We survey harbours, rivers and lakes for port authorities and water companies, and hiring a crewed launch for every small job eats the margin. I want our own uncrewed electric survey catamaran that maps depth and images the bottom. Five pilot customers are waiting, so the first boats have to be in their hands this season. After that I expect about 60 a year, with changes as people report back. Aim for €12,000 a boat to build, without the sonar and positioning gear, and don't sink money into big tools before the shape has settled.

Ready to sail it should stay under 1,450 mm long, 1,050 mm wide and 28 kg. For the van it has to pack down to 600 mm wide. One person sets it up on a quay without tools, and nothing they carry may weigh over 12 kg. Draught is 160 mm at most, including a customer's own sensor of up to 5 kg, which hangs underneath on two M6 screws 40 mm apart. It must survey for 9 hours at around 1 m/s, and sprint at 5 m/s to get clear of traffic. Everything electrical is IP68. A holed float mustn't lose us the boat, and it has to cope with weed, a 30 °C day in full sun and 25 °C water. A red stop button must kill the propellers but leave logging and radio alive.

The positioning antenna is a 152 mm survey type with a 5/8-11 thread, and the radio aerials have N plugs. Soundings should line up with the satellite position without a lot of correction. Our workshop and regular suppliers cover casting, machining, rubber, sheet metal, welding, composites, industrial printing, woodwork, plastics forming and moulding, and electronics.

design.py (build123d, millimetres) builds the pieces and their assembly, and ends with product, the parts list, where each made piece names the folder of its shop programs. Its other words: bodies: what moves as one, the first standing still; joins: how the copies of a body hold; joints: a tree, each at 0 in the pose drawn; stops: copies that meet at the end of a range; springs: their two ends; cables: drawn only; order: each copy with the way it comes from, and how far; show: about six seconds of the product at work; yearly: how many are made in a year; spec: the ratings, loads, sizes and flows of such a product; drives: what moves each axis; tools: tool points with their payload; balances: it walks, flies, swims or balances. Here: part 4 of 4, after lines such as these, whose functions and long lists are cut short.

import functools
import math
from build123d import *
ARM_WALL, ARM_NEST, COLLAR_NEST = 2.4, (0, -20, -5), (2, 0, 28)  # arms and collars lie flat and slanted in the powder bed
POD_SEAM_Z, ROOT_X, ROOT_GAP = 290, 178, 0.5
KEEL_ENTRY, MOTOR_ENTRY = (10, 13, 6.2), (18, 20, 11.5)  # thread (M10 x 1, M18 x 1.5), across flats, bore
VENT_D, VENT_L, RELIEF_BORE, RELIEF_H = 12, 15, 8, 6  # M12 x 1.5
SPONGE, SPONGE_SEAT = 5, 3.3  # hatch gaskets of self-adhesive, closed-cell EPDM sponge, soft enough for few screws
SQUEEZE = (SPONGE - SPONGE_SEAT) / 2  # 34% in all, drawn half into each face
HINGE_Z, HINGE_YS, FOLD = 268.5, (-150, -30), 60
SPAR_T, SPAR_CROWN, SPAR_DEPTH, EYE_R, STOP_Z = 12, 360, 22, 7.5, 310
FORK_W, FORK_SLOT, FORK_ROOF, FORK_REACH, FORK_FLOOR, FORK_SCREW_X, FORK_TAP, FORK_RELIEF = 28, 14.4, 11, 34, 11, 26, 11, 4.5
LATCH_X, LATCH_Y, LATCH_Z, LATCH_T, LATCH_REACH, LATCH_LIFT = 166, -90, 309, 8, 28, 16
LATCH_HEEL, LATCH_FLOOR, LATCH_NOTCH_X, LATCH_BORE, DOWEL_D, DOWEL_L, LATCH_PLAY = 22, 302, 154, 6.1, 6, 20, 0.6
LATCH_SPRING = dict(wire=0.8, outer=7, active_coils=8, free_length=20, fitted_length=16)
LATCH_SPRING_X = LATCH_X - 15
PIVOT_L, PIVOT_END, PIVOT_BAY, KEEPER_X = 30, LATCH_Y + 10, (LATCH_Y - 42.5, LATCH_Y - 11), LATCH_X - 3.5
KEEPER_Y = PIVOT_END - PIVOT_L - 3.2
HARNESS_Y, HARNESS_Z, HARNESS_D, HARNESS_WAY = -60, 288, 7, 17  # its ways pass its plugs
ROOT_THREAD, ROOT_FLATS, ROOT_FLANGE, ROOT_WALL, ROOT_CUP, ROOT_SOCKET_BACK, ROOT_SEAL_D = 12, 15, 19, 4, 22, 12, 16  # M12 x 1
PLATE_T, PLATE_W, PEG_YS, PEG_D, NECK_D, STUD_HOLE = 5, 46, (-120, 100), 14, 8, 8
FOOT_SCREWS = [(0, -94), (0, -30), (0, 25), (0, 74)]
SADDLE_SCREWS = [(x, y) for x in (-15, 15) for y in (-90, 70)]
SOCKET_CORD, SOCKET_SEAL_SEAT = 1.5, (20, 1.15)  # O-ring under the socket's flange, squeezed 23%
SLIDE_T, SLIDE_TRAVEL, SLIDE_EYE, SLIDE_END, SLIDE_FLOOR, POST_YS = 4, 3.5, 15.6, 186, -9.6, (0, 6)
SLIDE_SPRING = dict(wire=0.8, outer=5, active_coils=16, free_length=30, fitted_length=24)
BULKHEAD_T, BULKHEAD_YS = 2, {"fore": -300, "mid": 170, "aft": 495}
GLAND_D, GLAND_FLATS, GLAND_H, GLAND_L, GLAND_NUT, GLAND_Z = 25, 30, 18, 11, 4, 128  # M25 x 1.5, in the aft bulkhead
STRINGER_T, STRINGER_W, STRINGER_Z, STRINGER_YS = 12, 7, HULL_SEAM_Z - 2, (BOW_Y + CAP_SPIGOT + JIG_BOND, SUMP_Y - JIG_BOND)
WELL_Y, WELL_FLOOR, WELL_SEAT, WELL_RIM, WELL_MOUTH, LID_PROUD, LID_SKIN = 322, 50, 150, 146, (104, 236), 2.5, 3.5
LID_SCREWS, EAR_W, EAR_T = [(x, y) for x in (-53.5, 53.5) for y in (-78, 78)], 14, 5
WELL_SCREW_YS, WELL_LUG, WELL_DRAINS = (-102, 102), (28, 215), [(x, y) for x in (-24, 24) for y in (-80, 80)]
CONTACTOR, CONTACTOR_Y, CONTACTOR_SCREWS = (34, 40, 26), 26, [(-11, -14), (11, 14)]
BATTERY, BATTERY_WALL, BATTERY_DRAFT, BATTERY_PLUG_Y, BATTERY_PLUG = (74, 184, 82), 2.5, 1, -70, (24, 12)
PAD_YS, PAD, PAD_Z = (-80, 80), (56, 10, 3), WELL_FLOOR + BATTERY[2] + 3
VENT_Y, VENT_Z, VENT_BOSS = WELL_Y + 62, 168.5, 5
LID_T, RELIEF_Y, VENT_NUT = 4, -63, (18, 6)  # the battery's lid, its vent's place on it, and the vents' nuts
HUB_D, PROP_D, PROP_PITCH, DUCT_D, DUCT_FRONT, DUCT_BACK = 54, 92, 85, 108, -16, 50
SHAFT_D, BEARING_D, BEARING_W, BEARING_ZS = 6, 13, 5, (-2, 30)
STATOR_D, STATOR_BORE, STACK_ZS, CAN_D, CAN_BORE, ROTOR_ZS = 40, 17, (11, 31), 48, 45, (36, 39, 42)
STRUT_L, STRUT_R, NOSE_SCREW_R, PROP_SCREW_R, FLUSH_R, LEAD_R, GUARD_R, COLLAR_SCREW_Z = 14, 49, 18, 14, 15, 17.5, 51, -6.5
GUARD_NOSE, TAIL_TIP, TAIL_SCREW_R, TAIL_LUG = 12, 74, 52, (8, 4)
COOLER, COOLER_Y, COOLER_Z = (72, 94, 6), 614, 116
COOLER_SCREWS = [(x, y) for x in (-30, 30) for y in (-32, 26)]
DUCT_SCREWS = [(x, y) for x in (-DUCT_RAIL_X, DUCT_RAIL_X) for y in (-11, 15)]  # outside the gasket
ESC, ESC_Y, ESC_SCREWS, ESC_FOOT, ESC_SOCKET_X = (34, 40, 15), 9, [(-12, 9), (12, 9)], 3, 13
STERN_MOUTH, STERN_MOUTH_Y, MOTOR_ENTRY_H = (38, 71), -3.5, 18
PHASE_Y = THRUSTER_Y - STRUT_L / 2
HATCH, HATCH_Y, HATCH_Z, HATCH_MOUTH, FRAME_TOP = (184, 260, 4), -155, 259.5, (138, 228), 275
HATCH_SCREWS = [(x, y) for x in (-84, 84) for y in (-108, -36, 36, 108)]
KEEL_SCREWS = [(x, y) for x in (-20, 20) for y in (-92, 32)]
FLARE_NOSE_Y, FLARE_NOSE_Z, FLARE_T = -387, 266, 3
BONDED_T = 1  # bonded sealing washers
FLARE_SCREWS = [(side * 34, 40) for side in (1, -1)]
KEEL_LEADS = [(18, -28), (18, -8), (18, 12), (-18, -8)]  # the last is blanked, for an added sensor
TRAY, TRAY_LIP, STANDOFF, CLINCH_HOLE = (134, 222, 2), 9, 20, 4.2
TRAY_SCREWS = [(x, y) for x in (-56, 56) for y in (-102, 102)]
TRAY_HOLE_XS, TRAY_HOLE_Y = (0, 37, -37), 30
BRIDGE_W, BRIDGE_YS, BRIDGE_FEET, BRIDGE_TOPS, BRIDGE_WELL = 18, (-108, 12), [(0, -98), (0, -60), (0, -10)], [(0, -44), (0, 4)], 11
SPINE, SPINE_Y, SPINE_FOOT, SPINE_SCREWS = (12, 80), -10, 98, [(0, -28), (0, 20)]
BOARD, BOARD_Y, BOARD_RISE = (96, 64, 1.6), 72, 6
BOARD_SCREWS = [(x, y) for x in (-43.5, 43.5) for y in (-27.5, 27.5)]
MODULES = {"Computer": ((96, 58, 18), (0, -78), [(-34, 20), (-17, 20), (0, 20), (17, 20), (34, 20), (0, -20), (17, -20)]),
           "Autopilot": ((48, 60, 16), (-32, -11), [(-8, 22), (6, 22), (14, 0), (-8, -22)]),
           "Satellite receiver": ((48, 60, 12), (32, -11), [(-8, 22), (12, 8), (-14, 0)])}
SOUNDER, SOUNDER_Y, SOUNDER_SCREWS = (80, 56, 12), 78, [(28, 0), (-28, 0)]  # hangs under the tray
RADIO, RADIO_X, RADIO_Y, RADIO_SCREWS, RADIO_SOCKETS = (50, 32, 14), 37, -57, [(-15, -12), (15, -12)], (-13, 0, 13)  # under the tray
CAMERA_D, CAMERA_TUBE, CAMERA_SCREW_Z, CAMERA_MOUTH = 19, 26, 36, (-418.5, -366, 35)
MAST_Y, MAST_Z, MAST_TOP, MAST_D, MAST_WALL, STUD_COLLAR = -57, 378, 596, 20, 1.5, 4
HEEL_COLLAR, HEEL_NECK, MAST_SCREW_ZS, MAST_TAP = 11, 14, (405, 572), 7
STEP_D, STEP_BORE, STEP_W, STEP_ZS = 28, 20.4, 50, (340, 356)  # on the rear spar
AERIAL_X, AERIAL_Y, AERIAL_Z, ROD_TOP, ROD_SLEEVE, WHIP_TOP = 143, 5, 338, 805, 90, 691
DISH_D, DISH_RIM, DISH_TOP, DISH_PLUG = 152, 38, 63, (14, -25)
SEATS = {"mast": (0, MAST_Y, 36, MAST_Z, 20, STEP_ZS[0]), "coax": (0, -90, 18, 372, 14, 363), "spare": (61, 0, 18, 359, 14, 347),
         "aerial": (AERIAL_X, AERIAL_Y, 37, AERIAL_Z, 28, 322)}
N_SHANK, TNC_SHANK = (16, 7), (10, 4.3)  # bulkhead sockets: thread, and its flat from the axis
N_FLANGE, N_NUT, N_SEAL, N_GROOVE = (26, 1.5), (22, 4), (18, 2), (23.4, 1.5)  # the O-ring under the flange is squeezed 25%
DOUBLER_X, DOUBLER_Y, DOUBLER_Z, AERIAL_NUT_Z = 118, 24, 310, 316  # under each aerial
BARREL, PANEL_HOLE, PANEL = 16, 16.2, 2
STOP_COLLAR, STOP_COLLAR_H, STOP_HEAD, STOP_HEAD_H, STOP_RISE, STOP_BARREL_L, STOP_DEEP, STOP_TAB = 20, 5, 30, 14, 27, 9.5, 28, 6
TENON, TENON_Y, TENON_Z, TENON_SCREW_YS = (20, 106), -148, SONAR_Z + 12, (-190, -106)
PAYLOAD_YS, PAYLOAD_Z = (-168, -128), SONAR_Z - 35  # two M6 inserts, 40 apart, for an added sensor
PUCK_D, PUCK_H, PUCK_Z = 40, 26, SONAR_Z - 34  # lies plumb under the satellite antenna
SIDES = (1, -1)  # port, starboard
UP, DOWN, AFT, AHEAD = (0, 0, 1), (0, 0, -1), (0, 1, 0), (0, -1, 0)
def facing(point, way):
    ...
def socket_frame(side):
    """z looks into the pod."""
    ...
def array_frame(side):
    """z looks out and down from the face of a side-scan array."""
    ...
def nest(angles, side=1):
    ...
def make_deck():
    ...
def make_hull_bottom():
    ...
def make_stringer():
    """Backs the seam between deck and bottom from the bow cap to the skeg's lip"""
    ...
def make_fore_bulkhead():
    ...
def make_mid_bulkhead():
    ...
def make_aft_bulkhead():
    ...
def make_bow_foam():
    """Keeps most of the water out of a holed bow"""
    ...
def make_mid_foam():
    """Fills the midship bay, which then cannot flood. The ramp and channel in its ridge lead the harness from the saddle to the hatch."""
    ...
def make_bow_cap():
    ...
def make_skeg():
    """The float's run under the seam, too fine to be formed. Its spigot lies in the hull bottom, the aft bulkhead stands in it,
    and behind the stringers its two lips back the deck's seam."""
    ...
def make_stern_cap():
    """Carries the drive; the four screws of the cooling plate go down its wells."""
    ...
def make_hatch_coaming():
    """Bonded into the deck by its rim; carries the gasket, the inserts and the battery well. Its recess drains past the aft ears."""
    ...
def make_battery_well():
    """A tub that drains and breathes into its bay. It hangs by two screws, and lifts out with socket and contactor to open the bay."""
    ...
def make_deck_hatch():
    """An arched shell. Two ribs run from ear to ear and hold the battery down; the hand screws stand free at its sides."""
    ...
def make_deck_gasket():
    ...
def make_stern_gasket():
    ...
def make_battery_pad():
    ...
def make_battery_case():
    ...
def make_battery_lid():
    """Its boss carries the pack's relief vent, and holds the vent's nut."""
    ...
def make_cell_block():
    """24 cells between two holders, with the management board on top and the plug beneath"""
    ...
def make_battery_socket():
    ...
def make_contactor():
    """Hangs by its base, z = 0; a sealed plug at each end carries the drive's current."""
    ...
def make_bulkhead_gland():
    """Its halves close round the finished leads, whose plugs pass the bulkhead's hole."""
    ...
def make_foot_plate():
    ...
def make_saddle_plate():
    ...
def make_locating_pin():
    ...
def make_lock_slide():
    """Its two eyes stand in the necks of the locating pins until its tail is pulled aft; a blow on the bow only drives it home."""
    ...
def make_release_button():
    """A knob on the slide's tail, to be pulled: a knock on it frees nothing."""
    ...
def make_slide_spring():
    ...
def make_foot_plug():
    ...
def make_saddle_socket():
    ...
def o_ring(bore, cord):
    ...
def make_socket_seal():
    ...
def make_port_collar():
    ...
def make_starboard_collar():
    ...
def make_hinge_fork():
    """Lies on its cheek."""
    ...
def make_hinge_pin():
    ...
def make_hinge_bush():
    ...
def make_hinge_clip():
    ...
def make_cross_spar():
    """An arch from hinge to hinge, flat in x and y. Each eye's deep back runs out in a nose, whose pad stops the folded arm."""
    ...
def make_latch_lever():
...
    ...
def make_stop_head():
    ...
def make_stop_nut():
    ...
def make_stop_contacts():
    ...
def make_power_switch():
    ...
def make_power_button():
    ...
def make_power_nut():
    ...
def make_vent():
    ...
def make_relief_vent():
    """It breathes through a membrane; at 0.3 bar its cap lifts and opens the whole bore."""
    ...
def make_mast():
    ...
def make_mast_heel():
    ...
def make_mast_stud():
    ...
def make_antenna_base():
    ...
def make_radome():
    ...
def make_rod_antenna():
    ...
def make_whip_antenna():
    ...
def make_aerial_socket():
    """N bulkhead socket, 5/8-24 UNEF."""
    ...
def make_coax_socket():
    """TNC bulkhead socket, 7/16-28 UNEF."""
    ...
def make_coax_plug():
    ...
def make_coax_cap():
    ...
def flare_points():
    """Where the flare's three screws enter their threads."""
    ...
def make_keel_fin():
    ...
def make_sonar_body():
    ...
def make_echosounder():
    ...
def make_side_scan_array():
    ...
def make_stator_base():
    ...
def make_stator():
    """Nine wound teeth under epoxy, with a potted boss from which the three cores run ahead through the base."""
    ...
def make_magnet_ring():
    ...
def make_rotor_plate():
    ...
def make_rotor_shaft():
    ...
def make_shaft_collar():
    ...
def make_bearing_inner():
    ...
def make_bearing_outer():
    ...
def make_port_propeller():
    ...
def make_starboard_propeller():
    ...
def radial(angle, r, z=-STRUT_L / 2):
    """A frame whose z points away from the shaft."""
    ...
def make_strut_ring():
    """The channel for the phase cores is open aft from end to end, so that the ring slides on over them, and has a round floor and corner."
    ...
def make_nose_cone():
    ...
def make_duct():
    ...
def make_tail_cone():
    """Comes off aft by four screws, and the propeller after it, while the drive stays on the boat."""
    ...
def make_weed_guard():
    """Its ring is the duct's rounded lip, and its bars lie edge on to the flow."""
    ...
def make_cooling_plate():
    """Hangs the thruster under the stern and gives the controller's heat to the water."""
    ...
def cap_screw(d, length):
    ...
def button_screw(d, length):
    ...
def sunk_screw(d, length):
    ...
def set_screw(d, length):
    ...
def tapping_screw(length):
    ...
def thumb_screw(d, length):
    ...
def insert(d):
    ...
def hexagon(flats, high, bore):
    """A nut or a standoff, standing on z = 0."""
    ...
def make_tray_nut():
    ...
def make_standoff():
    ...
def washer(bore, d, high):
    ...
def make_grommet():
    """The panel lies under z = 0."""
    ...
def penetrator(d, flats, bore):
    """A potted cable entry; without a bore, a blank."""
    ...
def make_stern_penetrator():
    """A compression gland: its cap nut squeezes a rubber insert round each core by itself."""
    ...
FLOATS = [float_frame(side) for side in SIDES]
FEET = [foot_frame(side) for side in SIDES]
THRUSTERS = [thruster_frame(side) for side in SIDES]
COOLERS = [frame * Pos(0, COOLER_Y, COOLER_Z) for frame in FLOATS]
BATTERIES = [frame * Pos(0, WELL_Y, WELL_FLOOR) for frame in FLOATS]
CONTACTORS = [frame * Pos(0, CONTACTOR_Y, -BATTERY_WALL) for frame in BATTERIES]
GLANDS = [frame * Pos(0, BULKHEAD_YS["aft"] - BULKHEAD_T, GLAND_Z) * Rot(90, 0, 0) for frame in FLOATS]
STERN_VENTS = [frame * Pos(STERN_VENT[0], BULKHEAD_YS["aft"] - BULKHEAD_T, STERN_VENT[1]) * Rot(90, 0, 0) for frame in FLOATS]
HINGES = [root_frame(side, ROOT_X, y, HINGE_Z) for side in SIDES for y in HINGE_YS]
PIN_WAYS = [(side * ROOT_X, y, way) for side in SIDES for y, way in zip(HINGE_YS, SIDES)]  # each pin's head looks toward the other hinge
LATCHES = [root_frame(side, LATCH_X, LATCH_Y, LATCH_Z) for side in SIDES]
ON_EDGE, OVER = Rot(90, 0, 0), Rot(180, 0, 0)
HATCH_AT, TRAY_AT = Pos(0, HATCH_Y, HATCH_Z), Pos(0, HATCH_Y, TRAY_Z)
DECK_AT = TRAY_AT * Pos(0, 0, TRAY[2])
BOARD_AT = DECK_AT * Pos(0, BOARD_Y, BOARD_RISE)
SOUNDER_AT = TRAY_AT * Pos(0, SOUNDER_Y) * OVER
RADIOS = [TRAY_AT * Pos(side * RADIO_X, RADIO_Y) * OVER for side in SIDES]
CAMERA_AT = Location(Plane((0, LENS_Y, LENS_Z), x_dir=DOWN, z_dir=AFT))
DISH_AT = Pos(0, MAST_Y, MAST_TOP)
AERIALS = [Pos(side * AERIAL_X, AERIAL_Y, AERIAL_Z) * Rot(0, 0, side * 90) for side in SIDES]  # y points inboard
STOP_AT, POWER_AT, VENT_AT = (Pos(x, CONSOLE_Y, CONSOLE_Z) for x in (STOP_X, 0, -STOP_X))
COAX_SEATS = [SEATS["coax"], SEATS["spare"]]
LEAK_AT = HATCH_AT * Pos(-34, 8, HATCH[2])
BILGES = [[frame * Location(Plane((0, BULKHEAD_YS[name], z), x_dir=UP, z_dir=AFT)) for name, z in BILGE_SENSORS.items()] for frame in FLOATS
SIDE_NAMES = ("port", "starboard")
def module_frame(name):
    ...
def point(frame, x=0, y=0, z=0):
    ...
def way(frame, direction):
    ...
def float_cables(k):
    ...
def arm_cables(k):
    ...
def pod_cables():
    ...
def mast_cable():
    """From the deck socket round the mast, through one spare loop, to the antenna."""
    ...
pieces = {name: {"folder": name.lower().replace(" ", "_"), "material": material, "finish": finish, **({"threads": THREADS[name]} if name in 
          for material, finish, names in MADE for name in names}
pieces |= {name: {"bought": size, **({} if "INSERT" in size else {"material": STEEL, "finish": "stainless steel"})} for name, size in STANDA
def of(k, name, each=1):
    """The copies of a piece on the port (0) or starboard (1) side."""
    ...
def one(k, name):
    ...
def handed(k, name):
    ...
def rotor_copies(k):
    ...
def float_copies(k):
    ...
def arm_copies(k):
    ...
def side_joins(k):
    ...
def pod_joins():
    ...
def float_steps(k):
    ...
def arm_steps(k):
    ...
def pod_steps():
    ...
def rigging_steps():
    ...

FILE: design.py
def side_joints(k):
    name, side, foot = SIDE_NAMES[k], SIDES[k], FEET[k]
    return [
        {"name": f"{name} latch", "type": "hinge", "on": "pod", "moves": f"{name} latch", "at": point(LATCHES[k]), "axis": [0, -side, 0], "range": [0, LATCH_LIFT]},
        {"name": f"{name} fold", "type": "hinge", "on": "pod", "moves": f"{name} arm", "at": [side * ROOT_X, LATCH_Y, HINGE_Z], "axis": [0, side, 0], "range": [0, FOLD],
         "after": {f"{name} latch": LATCH_LIFT}, "holds_by": [one(k, "Latch lever"), one(k, "Strike pin")]},
        {"name": f"{name} coupling", "type": "slide", "on": f"{name} arm", "moves": f"{name} float", "at": point(foot, 0, PEG_YS[0]), "axis": way(foot, DOWN), "range": [0, 25],
         "after": {f"{name} release": SLIDE_TRAVEL}, "holds_by": [one(k, "Lock slide"), of(k, "Locating pin", 2)[0]], "comes_out": True},
        {"name": f"{name} release", "type": "slide", "on": f"{name} float", "moves": f"{name} lock", "at": point(foot, 0, 0, -7), "axis": way(foot, AFT), "range": [0, SLIDE_TRAVEL]},
        {"name": f"{name} propeller", "type": "hinge", "on": f"{name} float", "moves": f"{name} rotor", "at": point(THRUSTERS[k], 0, 0, 16), "axis": [0, -side, 0]},
    ]


def side_stops(k):
    name = SIDE_NAMES[k]
    return [{"joint": f"{name} {joint}", "at": at, "between": between_copies} for joint, ends, between_copies in (
        ("latch", (0, LATCH_LIFT), [one(k, "Latch lever"), handed(k, "shoulder")]), ("fold", (0, FOLD), [of(k, "Hinge fork", 2)[0], "Cross spar-1"]),
        ("release", (0, SLIDE_TRAVEL), [one(k, "Lock slide"), handed(k, "collar")]), ("coupling", (0,), [one(k, "Saddle plate"), one(k, "Foot plate")])) for at in ends]


def side_springs(k):
    name, x = SIDE_NAMES[k], LATCH_SPRING_X - LATCH_X
    return [{"copy": one(k, "Latch spring"), "from": ["pod", point(LATCHES[k], x, 0, -1 - LATCH_SPRING["fitted_length"])], "to": [f"{name} latch", point(LATCHES[k], x, 0, -1)]},
            {"copy": one(k, "Slide spring"), "from": [f"{name} float", point(FEET[k], 0, POST_YS[0], SLIDE_SPRING_Z)],
             "to": [f"{name} lock", point(FEET[k], 0, POST_YS[0] - SLIDE_SPRING["fitted_length"], SLIDE_SPRING_Z)]}]


SLIDE_Z, SLIDE_SPRING_Z = SLIDE_FLOOR + 0.3, -7.8

if __name__ == "__main__":
    deck, hull_bottom, stringer, bow_cap, stern_cap, bow_foam = make_deck(), make_hull_bottom(), make_stringer(), make_bow_cap(), make_stern_cap(), make_bow_foam()
    fore_bulkhead, mid_bulkhead, aft_bulkhead = make_fore_bulkhead(), make_mid_bulkhead(), make_aft_bulkhead()
    battery_well, deck_hatch, deck_gasket, battery_pad, battery_socket = make_battery_well(), make_deck_hatch(), make_deck_gasket(), make_battery_pad(), make_battery_socket()
    battery_case, battery_lid, cell_block, vent, contactor = make_battery_case(), make_battery_lid(), make_cell_block(), make_vent(), make_contactor()
    saddle_plate, foot_plate, locating_pin, lock_slide = make_saddle_plate(), make_foot_plate(), make_locating_pin(), make_lock_slide()
    release_button, slide_spring, foot_plug, saddle_socket = make_release_button(), make_slide_spring(), make_foot_plug(), make_saddle_socket()
    hinge_fork, hinge_pin, hinge_bush, hinge_clip, cross_spar = make_hinge_fork(), make_hinge_pin(), make_hinge_bush(), make_hinge_clip(), make_cross_spar()
    latch_lever, latch_spring, root_socket, root_plug = make_latch_lever(), make_latch_spring(), make_root_socket(), make_root_plug()
    mid_foam, bulkhead_gland, leak_sensor, socket_seal, tail_cone = make_mid_foam(), make_bulkhead_gland(), make_leak_sensor(), make_socket_seal(), make_tail_cone()
    stator_base, stator, magnet_ring, rotor_plate, rotor_shaft = make_stator_base(), make_stator(), make_magnet_ring(), make_rotor_plate(), make_rotor_shaft()
    shaft_collar, bearing_inner, bearing_outer, strut_ring = make_shaft_collar(), make_bearing_inner(), make_bearing_outer(), make_strut_ring()
    nose_cone, duct, weed_guard, cooling_plate = make_nose_cone(), make_duct(), make_weed_guard(), make_cooling_plate()
    stern_gasket, speed_controller, radio, side_scan_array = make_stern_gasket(), make_speed_controller(), make_radio(), make_side_scan_array()
    aerial_socket, coax_socket, coax_plug, grommet = make_aerial_socket(), make_coax_socket(), make_coax_plug(), make_grommet()
    m4_sunk, m4_cap, m3_cap, m4_insert, st_screw = sunk_screw(4, 12), cap_screw(4, 12), cap_screw(3, 8), insert(4), tapping_screw(13)
    panel_nut, vent_nut, skeg, hatch_coaming = hexagon(*N_NUT, N_SHANK[0]), hexagon(*VENT_NUT, VENT_D), make_skeg(), make_hatch_coaming()
    relief_vent, stern_penetrator, flare_standoff = make_relief_vent(), make_stern_penetrator(), make_flare_standoff()
    relief_vents = [[hull * Pos(0, VENT_Y, VENT_Z), pack * Pos(0, RELIEF_Y, BATTERY[2] + VENT_L)] for hull, pack in zip(FLOATS, BATTERIES)]
    vent_nuts = [[*[frame * Pos(0, 0, -VENT_BOSS) for frame in frames], stern * Pos(0, 0, -BULKHEAD_T)] for frames, stern in zip(relief_vents, STERN_VENTS)]
    lid_screws = [[frame * Pos(x, WELL_Y + y, WELL_SEAT) for x, y in LID_SCREWS] for frame in FLOATS]
    well_screws = [[frame * Pos(0, WELL_Y + y, WELL_RIM - BATTERY_WALL) for y in WELL_SCREW_YS] for frame in FLOATS]
    tail_screws = [frame * Rot(0, 0, angle) * Pos(TAIL_SCREW_R, 0, DUCT_BACK) for frame in THRUSTERS for angle in range(45, 360, 90)]
    keepers = [facing((side * KEEPER_X, KEEPER_Y, LATCH_Z), (side, 0, 0)) for side in SIDES]
    radio_feet = [frame * Pos(x, y) for frame in RADIOS for x, y in RADIO_SCREWS]
    module_feet = [module_frame(name) * Pos(x, y) for name, (size, _, _) in MODULES.items() for x, y in module_screws(size)] + [SOUNDER_AT * Pos(x, y) for x, y in SOUNDER_SCREWS]

    assembly = Compound(children=[
        Pos() * make_pod_belly(),  # Pod belly-1
        Pos() * make_pod_crown(),  # Pod crown-1
        Pos(0, 0, POD_SEAM_Z) * make_nose_strip(),  # Nose strip-1
        Pos(0, 0, POD_SEAM_Z) * make_tail_strip(),  # Tail strip-1
        Pos() * make_port_shoulder(),  # Port shoulder-1
        Pos() * make_starboard_shoulder(),  # Starboard shoulder-1
        Pos() * make_port_sill(),  # Port sill-1
        Pos() * make_starboard_sill(),  # Starboard sill-1
        *[Pos(0, y, 0) * ON_EDGE * cross_spar for y in HINGE_YS],  # Cross spar
        *[facing((x, y + side * SPAR_T / 2, HINGE_Z), (0, side, 0)) * hinge_bush for x, y, _ in PIN_WAYS for side in SIDES],  # Hinge bush
        *[frame * ON_EDGE * latch_lever for frame in LATCHES],  # Latch lever
        *[facing((side * LATCH_X, PIVOT_END, LATCH_Z), AHEAD) * dowel(PIVOT_L) for side in SIDES],  # Latch pivot
        *[frame * insert(3) for frame in keepers],  # Keeper insert
        *[frame * cap_screw(3, 5) for frame in keepers],  # Keeper screw
        *[frame * Pos(LATCH_SPRING_X - LATCH_X, 0, -1 - LATCH_SPRING["fitted_length"]) * latch_spring for frame in LATCHES],  # Latch spring
        *[socket_frame(side) * root_socket for side in SIDES],  # Root socket
        *[socket_frame(side) * Pos(0, 0, -SOCKET_SEAL_SEAT[1] / 2) * o_ring(ROOT_THREAD, SOCKET_CORD) for side in SIDES],  # Root seal
        *[socket_frame(side) * Pos(0, 0, -ROOT_WALL) * OVER * hexagon(ROOT_FLATS, 2.8, ROOT_THREAD) for side in SIDES],  # Root nut
        *[socket_frame(side) * root_plug for side in SIDES],  # Root plug
        Pos() * make_hatch_frame(),  # Hatch frame-1

        *[HATCH_AT * Pos(x, y, HATCH[2]) * OVER * m4_insert for x, y in HATCH_SCREWS],  # Frame insert
        HATCH_AT * Pos(0, 0, HATCH[2] - SQUEEZE) * make_hatch_gasket(),  # Hatch gasket-1
        HATCH_AT * make_service_hatch(),  # Service hatch-1
        *[HATCH_AT * Pos(x, y) * OVER * m4_sunk for x, y in HATCH_SCREWS],  # Hatch screw
        *[HATCH_AT * Pos(x, y, HATCH[2]) * make_standoff() for x, y in TRAY_SCREWS],  # Standoff
        *[HATCH_AT * Pos(x, y) * OVER * m4_sunk for x, y in TRAY_SCREWS + BRIDGE_FEET],  # Standoff screw
        HATCH_AT * Pos(0, 0, HATCH[2]) * make_heat_bridge(),  # Heat bridge-1
        HATCH_AT * make_heat_spine(),  # Heat spine-1
        *[HATCH_AT * Pos(x, y, HATCH[2] + BONDED_T) * cap_screw(5, 12) for x, y in SPINE_SCREWS],  # Spine screw
        *[HATCH_AT * Pos(x, y, HATCH[2]) * penetrator(*KEEL_ENTRY) for x, y in KEEL_LEADS[:-1]],  # Keel penetrator
        HATCH_AT * Pos(*KEEL_LEADS[-1], HATCH[2]) * penetrator(*KEEL_ENTRY[:2], None),  # Keel blank-1
        *[frame * leak_sensor for frame in [*BILGES[0], *BILGES[1], LEAK_AT]],  # Leak sensor
        TRAY_AT * make_tray(),  # Tray-1
        *[DECK_AT * Pos(x, TRAY_HOLE_Y) * grommet for x in TRAY_HOLE_XS],  # Tray grommet
        *[DECK_AT * Pos(x, y) * button_screw(4, 8) for x, y in TRAY_SCREWS + BRIDGE_TOPS],  # Tray screw
        module_frame("Computer") * make_computer(),  # Computer-1
        module_frame("Autopilot") * make_autopilot(),  # Autopilot-1
        module_frame("Satellite receiver") * make_satellite_receiver(),  # Satellite receiver-1
        SOUNDER_AT * make_sonar_transceiver(),  # Sonar transceiver-1
        *[frame * Pos(0, 0, 4) * m3_cap for frame in module_feet],  # Module screw
        *[frame * Pos(0, 0, -TRAY[2]) * OVER * make_tray_nut() for frame in module_feet + radio_feet],  # Tray nut
        *[TRAY_AT * Pos(x, BOARD_Y + y) * washer(3, CLINCH_HOLE, TRAY[2] + BOARD_RISE) for x, y in BOARD_SCREWS],  # Board standoff
        BOARD_AT * make_power_board(),  # Power board-1
        *[BOARD_AT * Pos(x, y, BOARD[2]) * cap_screw(3, 6) for x, y in BOARD_SCREWS],  # Board screw
        RADIOS[0] * radio,  # Mesh radio-1
        RADIOS[1] * radio,  # Backup radio-1
        *[frame * Pos(0, 0, 4) * m3_cap for frame in radio_feet],  # Radio screw
        Pos() * make_camera_panel(),  # Camera panel-1
        CAMERA_AT * make_camera_housing(),  # Camera housing-1
        CAMERA_AT * Pos(0, 0, 2) * make_camera_window(),  # Camera window-1
        CAMERA_AT * Pos(0, 0, 7) * make_camera(),  # Camera-1
        CAMERA_AT * radial(0, CAMERA_D / 2 + 6, CAMERA_SCREW_Z) * thumb_screw(3, 6),  # Camera screw-1
        Pos() * make_console(),  # Console-1
        STOP_AT * make_stop_body(),  # Stop body-1
        STOP_AT * make_stop_head(),  # Stop head-1
        STOP_AT * make_stop_nut(),  # Stop nut-1
        STOP_AT * make_stop_contacts(),  # Stop contacts-1
        POWER_AT * make_power_switch(),  # Power switch-1
        POWER_AT * make_power_button(),  # Power button-1
        POWER_AT * make_power_nut(),  # Power nut-1
        Pos() * make_mast_foot(),  # Mast foot-1
        Pos(0, MAST_Y, STEP_ZS[0]) * make_mast_step(),  # Mast step-1
        Pos(0, MAST_Y, MAST_Z) * insert(8),  # Mast insert-1
        Pos(0, MAST_Y, MAST_Z) * make_mast_heel(),  # Mast heel-1
        Pos(0, MAST_Y, MAST_Z + HEEL_COLLAR) * make_mast(),  # Mast-1
        DISH_AT * make_mast_stud(),  # Mast stud-1
        *[facing((0, MAST_Y - MAST_D / 2, z), AHEAD) * button_screw(3, 6) for z in MAST_SCREW_ZS],  # Mast screw
        DISH_AT * make_antenna_base(),  # Antenna base-1
        DISH_AT * make_radome(),  # Radome-1
        Pos() * make_coax_seat(),  # Coax seat-1
        Pos() * make_spare_seat(),  # Spare seat-1
        *[Pos(x, y, top) * Rot(0, 0, 90) * coax_socket for x, y, _, top, _, _ in COAX_SEATS],  # Coax socket
        *[Pos(x, y, end - 2.5) * hexagon(12, 2.5, 10) for x, y, _, _, _, end in COAX_SEATS],  # Coax nut
        Pos(*SEATS["coax"][:2], SEATS["coax"][3] + 2) * coax_plug,  # Coax plug-1
        DISH_AT * Pos(*DISH_PLUG, 18) * OVER * coax_plug,  # Coax plug-2
        Pos(*SEATS["spare"][:2], SEATS["spare"][3] + 2) * make_coax_cap(),  # Coax cap-1
        Pos() * make_port_aerial_seat(),  # Port aerial seat-1
        Pos() * make_starboard_aerial_seat(),  # Starboard aerial seat-1
        Pos() * make_port_doubler(),  # Port doubler-1
        Pos() * make_starboard_doubler(),  # Starboard doubler-1
        *[frame * aerial_socket for frame in AERIALS],  # Aerial socket
        *[frame * Pos(0, 0, -N_FLANGE[1] - N_GROOVE[1] / 2) * o_ring(*N_SEAL) for frame in AERIALS],  # Aerial seal
        *[Pos(side * AERIAL_X, AERIAL_Y, AERIAL_NUT_Z - N_NUT[1]) * panel_nut for side in SIDES],  # Panel nut
        AERIALS[0] * make_rod_antenna(),  # Rod antenna-1
        AERIALS[1] * make_whip_antenna(),  # Whip antenna-1
        Pos() * make_keel_fin(),  # Keel fin-1
        *[HATCH_AT * Pos(x, y) * insert(5) for x, y in KEEL_SCREWS],  # Keel insert
        *[HATCH_AT * Pos(x, y, HATCH[2]) * washer(5.3, 10, BONDED_T) for x, y in KEEL_SCREWS + SPINE_SCREWS],  # Sealing washer
        *[HATCH_AT * Pos(x, y, HATCH[2] + BONDED_T) * cap_screw(5, 12) for x, y in KEEL_SCREWS],  # Keel screw
        Pos() * make_flare_seat(),  # Flare seat-1
        Pos(flare_points()[0]) * OVER * m4_insert,  # Flare insert-1
        *[Pos(at) * flare_standoff for at in flare_points()[1:]],  # Flare standoff
        *[HATCH_AT * Pos(x, y, HATCH[2]) * washer(8.7, 14, BONDED_T) for x, y in FLARE_SCREWS],  # Flare washer
        *[Pos(at - (0, 0, FLARE_T)) * OVER * button_screw(4, 8) for at in flare_points()],  # Flare screw
        Pos() * make_sonar_body(),  # Sonar body-1
        *[Pos(0, y, TENON_Z) * OVER * m4_insert for y in TENON_SCREW_YS],  # Tenon insert
        *[Pos(0, y, TENON_Z - 5) * OVER * m4_cap for y in TENON_SCREW_YS],  # Sonar screw
        *[Pos(0, y, PAYLOAD_Z) * OVER * insert(6) for y in PAYLOAD_YS],  # Payload insert
        Pos(0, MAST_Y, PUCK_Z) * make_echosounder(),  # Echosounder-1
        *[array_frame(side) * side_scan_array for side in SIDES],  # Side-scan array
        nest(ARM_NEST).inverse() * make_port_arm(),  # Port arm-1
        nest(ARM_NEST, -1).inverse() * make_starboard_arm(),  # Starboard arm-1
        *[frame * ON_EDGE * hinge_fork for frame in HINGES],  # Hinge fork
        *[frame * Pos(FORK_SCREW_X, 0, FORK_FLOOR - 3) * OVER * button_screw(4, 12) for frame in HINGES],  # Fork screw
        *[facing((x, y + head * FORK_W / 2, HINGE_Z), (0, head, 0)) * hinge_pin for x, y, head in PIN_WAYS],  # Hinge pin
        *[Location(Plane((x, y - head * (FORK_W / 2 + 0.95), HINGE_Z), x_dir=UP, z_dir=(0, head, 0))) * hinge_clip for x, y, head in PIN_WAYS],  # Hinge clip
        *[frame * Pos(LATCH_REACH, DOWEL_L / 2, 0) * ON_EDGE * dowel(DOWEL_L) for frame in LATCHES],  # Strike pin
        *[frame * Rot(0, 180, 0) * foot_plate for frame in FEET],  # Foot plate
        *[frame * Pos(x, y, PLATE_T) * OVER * m4_insert for frame in FEET for x, y in FOOT_SCREWS],  # Foot insert
        *[frame * Pos(x, y) * OVER * m4_sunk for frame in FEET for x, y in FOOT_SCREWS],  # Foot screw
        *[frame * Pos(0, y) * locating_pin for frame in FEET for y in PEG_YS],  # Locating pin
        *[frame * Pos(0, y, PLATE_T) * hexagon(13, 9.2, 8) for frame in FEET for y in PEG_YS],  # Pin nut
        *[frame * Pos(0, HARNESS_Y) * foot_plug for frame in FEET],  # Foot plug
        nest(COLLAR_NEST).inverse() * make_port_collar(),  # Port collar-1
        nest(COLLAR_NEST, -1).inverse() * make_starboard_collar(),  # Starboard collar-1
        *[frame * saddle_plate for frame in FEET],  # Saddle plate
        *[frame * Pos(x, y, -PLATE_T) * m4_insert for frame in FEET for x, y in SADDLE_SCREWS],  # Saddle insert
        *[frame * Pos(x, y) * m4_sunk for frame in FEET for x, y in SADDLE_SCREWS],  # Saddle screw
        *[frame * Pos(0, HARNESS_Y) * saddle_socket for frame in FEET],  # Saddle socket
        *[frame * Pos(0, HARNESS_Y, SLIDE_FLOOR - SOCKET_SEAL_SEAT[1] / 2) * socket_seal for frame in FEET],  # Socket seal
        *[frame * Pos(0, 0, SLIDE_Z) * lock_slide for frame in FEET],  # Lock slide
        *[frame * Pos(0, SLIDE_END, SLIDE_Z - 0.1) * release_button for frame in FEET],  # Release button
        *[frame * facing((0, POST_YS[0], SLIDE_SPRING_Z), AHEAD) * slide_spring for frame in FEET],  # Slide spring
        *[frame * hull_bottom for frame in FLOATS],  # Hull bottom
        *[frame * deck for frame in FLOATS],  # Deck
        *[frame * Pos(0, 0, STRINGER_Z) * Rot(0, angle, 0) * stringer for frame in FLOATS for angle in (0, 180)],  # Stringer
        *[frame * Pos(0, BULKHEAD_YS["fore"], 0) * ON_EDGE * fore_bulkhead for frame in FLOATS],  # Fore bulkhead
        *[frame * Pos(0, BULKHEAD_YS["mid"], 0) * ON_EDGE * mid_bulkhead for frame in FLOATS],  # Mid bulkhead
        *[frame * Pos(0, BULKHEAD_YS["aft"], 0) * ON_EDGE * aft_bulkhead for frame in FLOATS],  # Aft bulkhead
        *[frame * bulkhead_gland for frame in GLANDS],  # Bulkhead gland
        *[frame * Pos(0, 0, -BULKHEAD_T) * OVER * hexagon(GLAND_FLATS, GLAND_NUT, GLAND_D) for frame in GLANDS],  # Gland nut
        *[frame * bow_foam for frame in FLOATS],  # Bow foam
        *[frame * mid_foam for frame in FLOATS],  # Mid foam
        *[frame * bow_cap for frame in FLOATS],  # Bow cap
        *[frame * stern_cap for frame in FLOATS],  # Stern cap
        *[frame * vent for frame in [*STERN_VENTS, VENT_AT]],  # Vent
        *[frame * relief_vent for frames in relief_vents for frame in frames],  # Relief vent
        *[frame * OVER * vent_nut for frames in vent_nuts for frame in frames],  # Vent nut
        VENT_AT * Pos(0, 0, -PANEL) * OVER * vent_nut,  # Vent nut-7
        *[frame * skeg for frame in FLOATS],  # Skeg
        *[frame * hatch_coaming for frame in FLOATS],  # Hatch coaming
        *[frame * Pos(0, 0, -BATTERY_WALL) * battery_well for frame in BATTERIES],  # Battery well
        *[frame * m4_insert for k in (0, 1) for frame in lid_screws[k] + well_screws[k]],  # Well insert
        *[frame * Pos(0, 0, BATTERY_WALL) * button_screw(4, 10) for frames in well_screws for frame in frames],  # Well screw
        *[frame * contactor for frame in CONTACTORS],  # Contactor
        *[frame * Pos(x, y, BATTERY_WALL) * sunk_screw(3, 8) for frame in CONTACTORS for x, y in CONTACTOR_SCREWS],  # Contactor screw
        *[frame * Pos(0, WELL_Y, WELL_SEAT - SPONGE_SEAT - SQUEEZE) * deck_gasket for frame in FLOATS],  # Deck gasket
        *[frame * deck_hatch for frame in FLOATS],  # Deck hatch
        *[frame * Pos(0, WELL_Y + y, PAD_Z) * battery_pad for frame in FLOATS for y in PAD_YS],  # Battery pad
        *[frame * Pos(0, 0, EAR_T) * thumb_screw(4, 12) for frames in lid_screws for frame in frames],  # Hand screw
        *[frame * Pos(0, BATTERY_PLUG_Y) * battery_socket for frame in BATTERIES],  # Battery socket
        *[frame * battery_case for frame in BATTERIES],  # Battery case
        *[frame * Pos(0, 0, BATTERY_WALL) * cell_block for frame in BATTERIES],  # Cell block
        *[frame * Pos(0, 0, BATTERY[2]) * battery_lid for frame in BATTERIES],  # Battery lid
        *[frame * cooling_plate for frame in COOLERS],  # Cooling plate
        *[frame * Pos(0, STERN_MOUTH_Y) * stern_gasket for frame in COOLERS],  # Stern gasket
        *[frame * Pos(x, y, 7) * m4_cap for frame in COOLERS for x, y in COOLER_SCREWS],  # Stern screw
        *[frame * Pos(0, ESC_Y) * speed_controller for frame in COOLERS],  # Speed controller
        *[frame * Pos(x, ESC_Y + y, ESC_FOOT) * cap_screw(3, 6) for frame in COOLERS for x, y in ESC_SCREWS],  # Controller screw
        *[frame * Pos(0, PHASE_Y - COOLER_Y) * stern_penetrator for frame in COOLERS],  # Stern penetrator
        *[frame * Pos(x, y) * sunk_screw(3, 10) for frame in COOLERS for x, y in DUCT_SCREWS],  # Duct screw
        *[frame * Pos(x, y, -COOLER[2]) * insert(3) for frame in COOLERS for x, y in DUCT_SCREWS],  # Duct insert
        *[frame * duct for frame in THRUSTERS],  # Duct
        *[frame * tail_cone for frame in THRUSTERS],  # Tail cone
        *[frame * insert(3) for frame in tail_screws],  # Tail insert
        *[frame * Pos(0, 0, TAIL_LUG[1]) * m3_cap for frame in tail_screws],  # Tail screw
        *[frame * weed_guard for frame in THRUSTERS],  # Weed guard
        *[frame * Rot(0, 0, angle) * Pos(GUARD_R, 0, DUCT_FRONT - 4) * OVER * st_screw for frame in THRUSTERS for angle in range(45, 360, 90)],  # Guard screw
        *[frame * strut_ring for frame in THRUSTERS],  # Strut ring
        *[frame * radial(angle, STRUT_R + 2.5) * st_screw for frame in THRUSTERS for angle in (0, 180, 270)],  # Strut screw
        *[frame * nose_cone for frame in THRUSTERS],  # Nose cone
        *[frame * Pos(side * NOSE_SCREW_R, 0, -20) * OVER * cap_screw(3, 25) for frame in THRUSTERS for side in SIDES],  # Nose screw
        *[frame * stator_base for frame in THRUSTERS],  # Stator base
        *[frame * stator for frame in THRUSTERS],  # Stator
        *[frame * Pos(0, 0, z) * bearing_outer for frame in THRUSTERS for z in BEARING_ZS],  # Bearing outer
        *[frame * Pos(0, 0, z) * bearing_inner for frame in THRUSTERS for z in BEARING_ZS],  # Bearing inner
        *[frame * rotor_shaft for frame in THRUSTERS],  # Rotor shaft
        *[frame * shaft_collar for frame in THRUSTERS],  # Shaft collar
        *[frame * radial(0, 6.5, COLLAR_SCREW_Z) * set_screw(3, 4) for frame in THRUSTERS],  # Collar screw
        *[frame * rotor_plate for frame in THRUSTERS],  # Rotor plate
        *[frame * magnet_ring for frame in THRUSTERS],  # Magnet ring
        THRUSTERS[0] * make_port_propeller(),  # Port propeller-1
        THRUSTERS[1] * make_starboard_propeller(),  # Starboard propeller-1
        *[frame * Pos(side * PROP_SCREW_R, 0, ROTOR_ZS[2] + 4) * button_screw(3, 8) for frame in THRUSTERS for side in SIDES],  # Propeller screw
    ])

product = {
    "name": "Hydrographic survey catamaran",
    "yearly": 60,
    "pieces": pieces,
    "bodies": {"pod": ["Pod belly-1"], "stop head": ["Stop head-1"], "power button": ["Power button-1"], **{f"{name} {body}": copies for k, name in enumerate(SIDE_NAMES) for body, copies in (
        ("latch", [one(k, "Latch lever")]), ("arm", arm_copies(k)), ("float", float_copies(k)), ("lock", [one(k, "Lock slide"), one(k, "Release button")]), ("rotor", rotor_copies(k)))}},
    "joins": pod_joins() + side_joins(0) + side_joins(1),
    "joints": side_joints(0) + side_joints(1) + [
        {"name": "stop", "type": "slide", "on": "pod", "moves": "stop head", "at": point(STOP_AT, z=STOP_RISE), "axis": list(DOWN), "range": [0, 4]},
        {"name": "power", "type": "slide", "on": "pod", "moves": "power button", "at": point(POWER_AT, z=2), "axis": list(DOWN), "range": [0, 2.5]}],
    "stops": side_stops(0) + side_stops(1),
    "springs": side_springs(0) + side_springs(1),
    "drives": [{"joint": f"{name} propeller", "by": [one(k, "Stator"), one(k, "Magnet ring")], "rated": 0.7, "peak": 0.95, "speed": 5700 * 6} for k, name in enumerate(SIDE_NAMES)],
    "tools": [{"on": "Sonar body-1", "at": [0, sum(PAYLOAD_YS) / 2, PAYLOAD_Z], "payload_kg": 5}],
    "balances": True,  # it swims
    # Rails
    #   14.4 V, 45 A peak in each float: cell block (60 A fuse) > battery socket > contactor > speed controller, by single cores of 6 mm2; on to the stator by three
    #     blue cores of 4 mm2 (27 A each at rated torque). The supply cores are silicone; the blue ones lie in the water and are polyurethane, to which the stator's
    #     potting bonds and on which the gland seals. No brake, no encoder.
    #     The plug lies off centre, so a battery seats one way round only; it is charged ashore through the same plug.
    #   14.4 V, 2.9 A in the pod (3.4 A at 12 V): either battery socket's 10 A fuse > float harness > saddle socket > foot plug > arm harness > root plug and socket, all by
    #     1.5 mm2 > 6.3 A fuse and two diodes on the power board > its switching transistor. It feeds computer, sonar transceiver, camera, both radios and the spare plug
    #     by the red leads, and the contactors' coils.
    #   5 V, 1 A: the power board's converter feeds autopilot and satellite receiver by the orange leads; the autopilot feeds and reads the pod's leak sensor.
    #   Harness, stop, switch, autopilot, receiver and battery-voltage outlets each have a plug of their own series or number of pins.
    # Signals
    #   The main switch's first pole turns that transistor on; its second grounds both batteries' wake line: switched off, or with its float uncoupled, a battery gives no output at all.
    #   The stop button has two closed contacts. One feeds both contactor coils (90 ohm each, so that no leak in a wet plug can hold them in), the other both controllers'
    #     enable line (1 k to ground). Pressed, it takes the power off the drives and leaves the pod alive.
    #   The autopilot commands both controllers by CAN, through the power board, the harnesses and the grey leads; each controller reports its float's two leak sensors.
    #   Blue network leads join the computer to autopilot, camera, sonar transceiver and radios; coaxial leads go to the three antennas.
    #   The echosounder and both side-scan arrays reach the sonar transceiver through the fin and three penetrators.
    # Heat
    #   Of the pod's 34 W, half go by heat bridge, hatch and spine into the water. In 30 C air and sun, over 25 C water, the hottest module reaches 59 C under way
    #     and 68 C lying still.
    # The leads to the tray, the wells and the controllers are cut 150 longer than drawn, so that these can be lifted out and unplugged
    "cables": float_cables(0) + float_cables(1) + arm_cables(0) + arm_cables(1) + pod_cables() + [mast_cable()],
    # Forks and spars are bonded in one jig with the hinge pins in. Screws in the thrusters, the forks and the coupling plates are set with thread locker.
    "order": float_steps(0) + float_steps(1) + arm_steps(0) + arm_steps(1) + pod_steps() + rigging_steps(),
    "show": [{"move": {"port propeller": 1440, "starboard propeller": 1440}, "seconds": 1.5, "steady": True},
             {"move": {"port propeller": 2520, "starboard propeller": 360}, "seconds": 1.2, "steady": True},
             {"move": {"port latch": LATCH_LIFT, "starboard latch": LATCH_LIFT}, "seconds": 0.3},
             {"move": {"port fold": FOLD, "starboard fold": FOLD}, "seconds": 1.4},
             {"move": {"port fold": 0, "starboard fold": 0}, "seconds": 1.4},
             {"move": {"port latch": 0, "starboard latch": 0}, "seconds": 0.3}],
    "spec": {"size": [930, 1291, 805], "grams": 24000, "volts": 14.4, "ip": 68, "run_hours": 9},
}
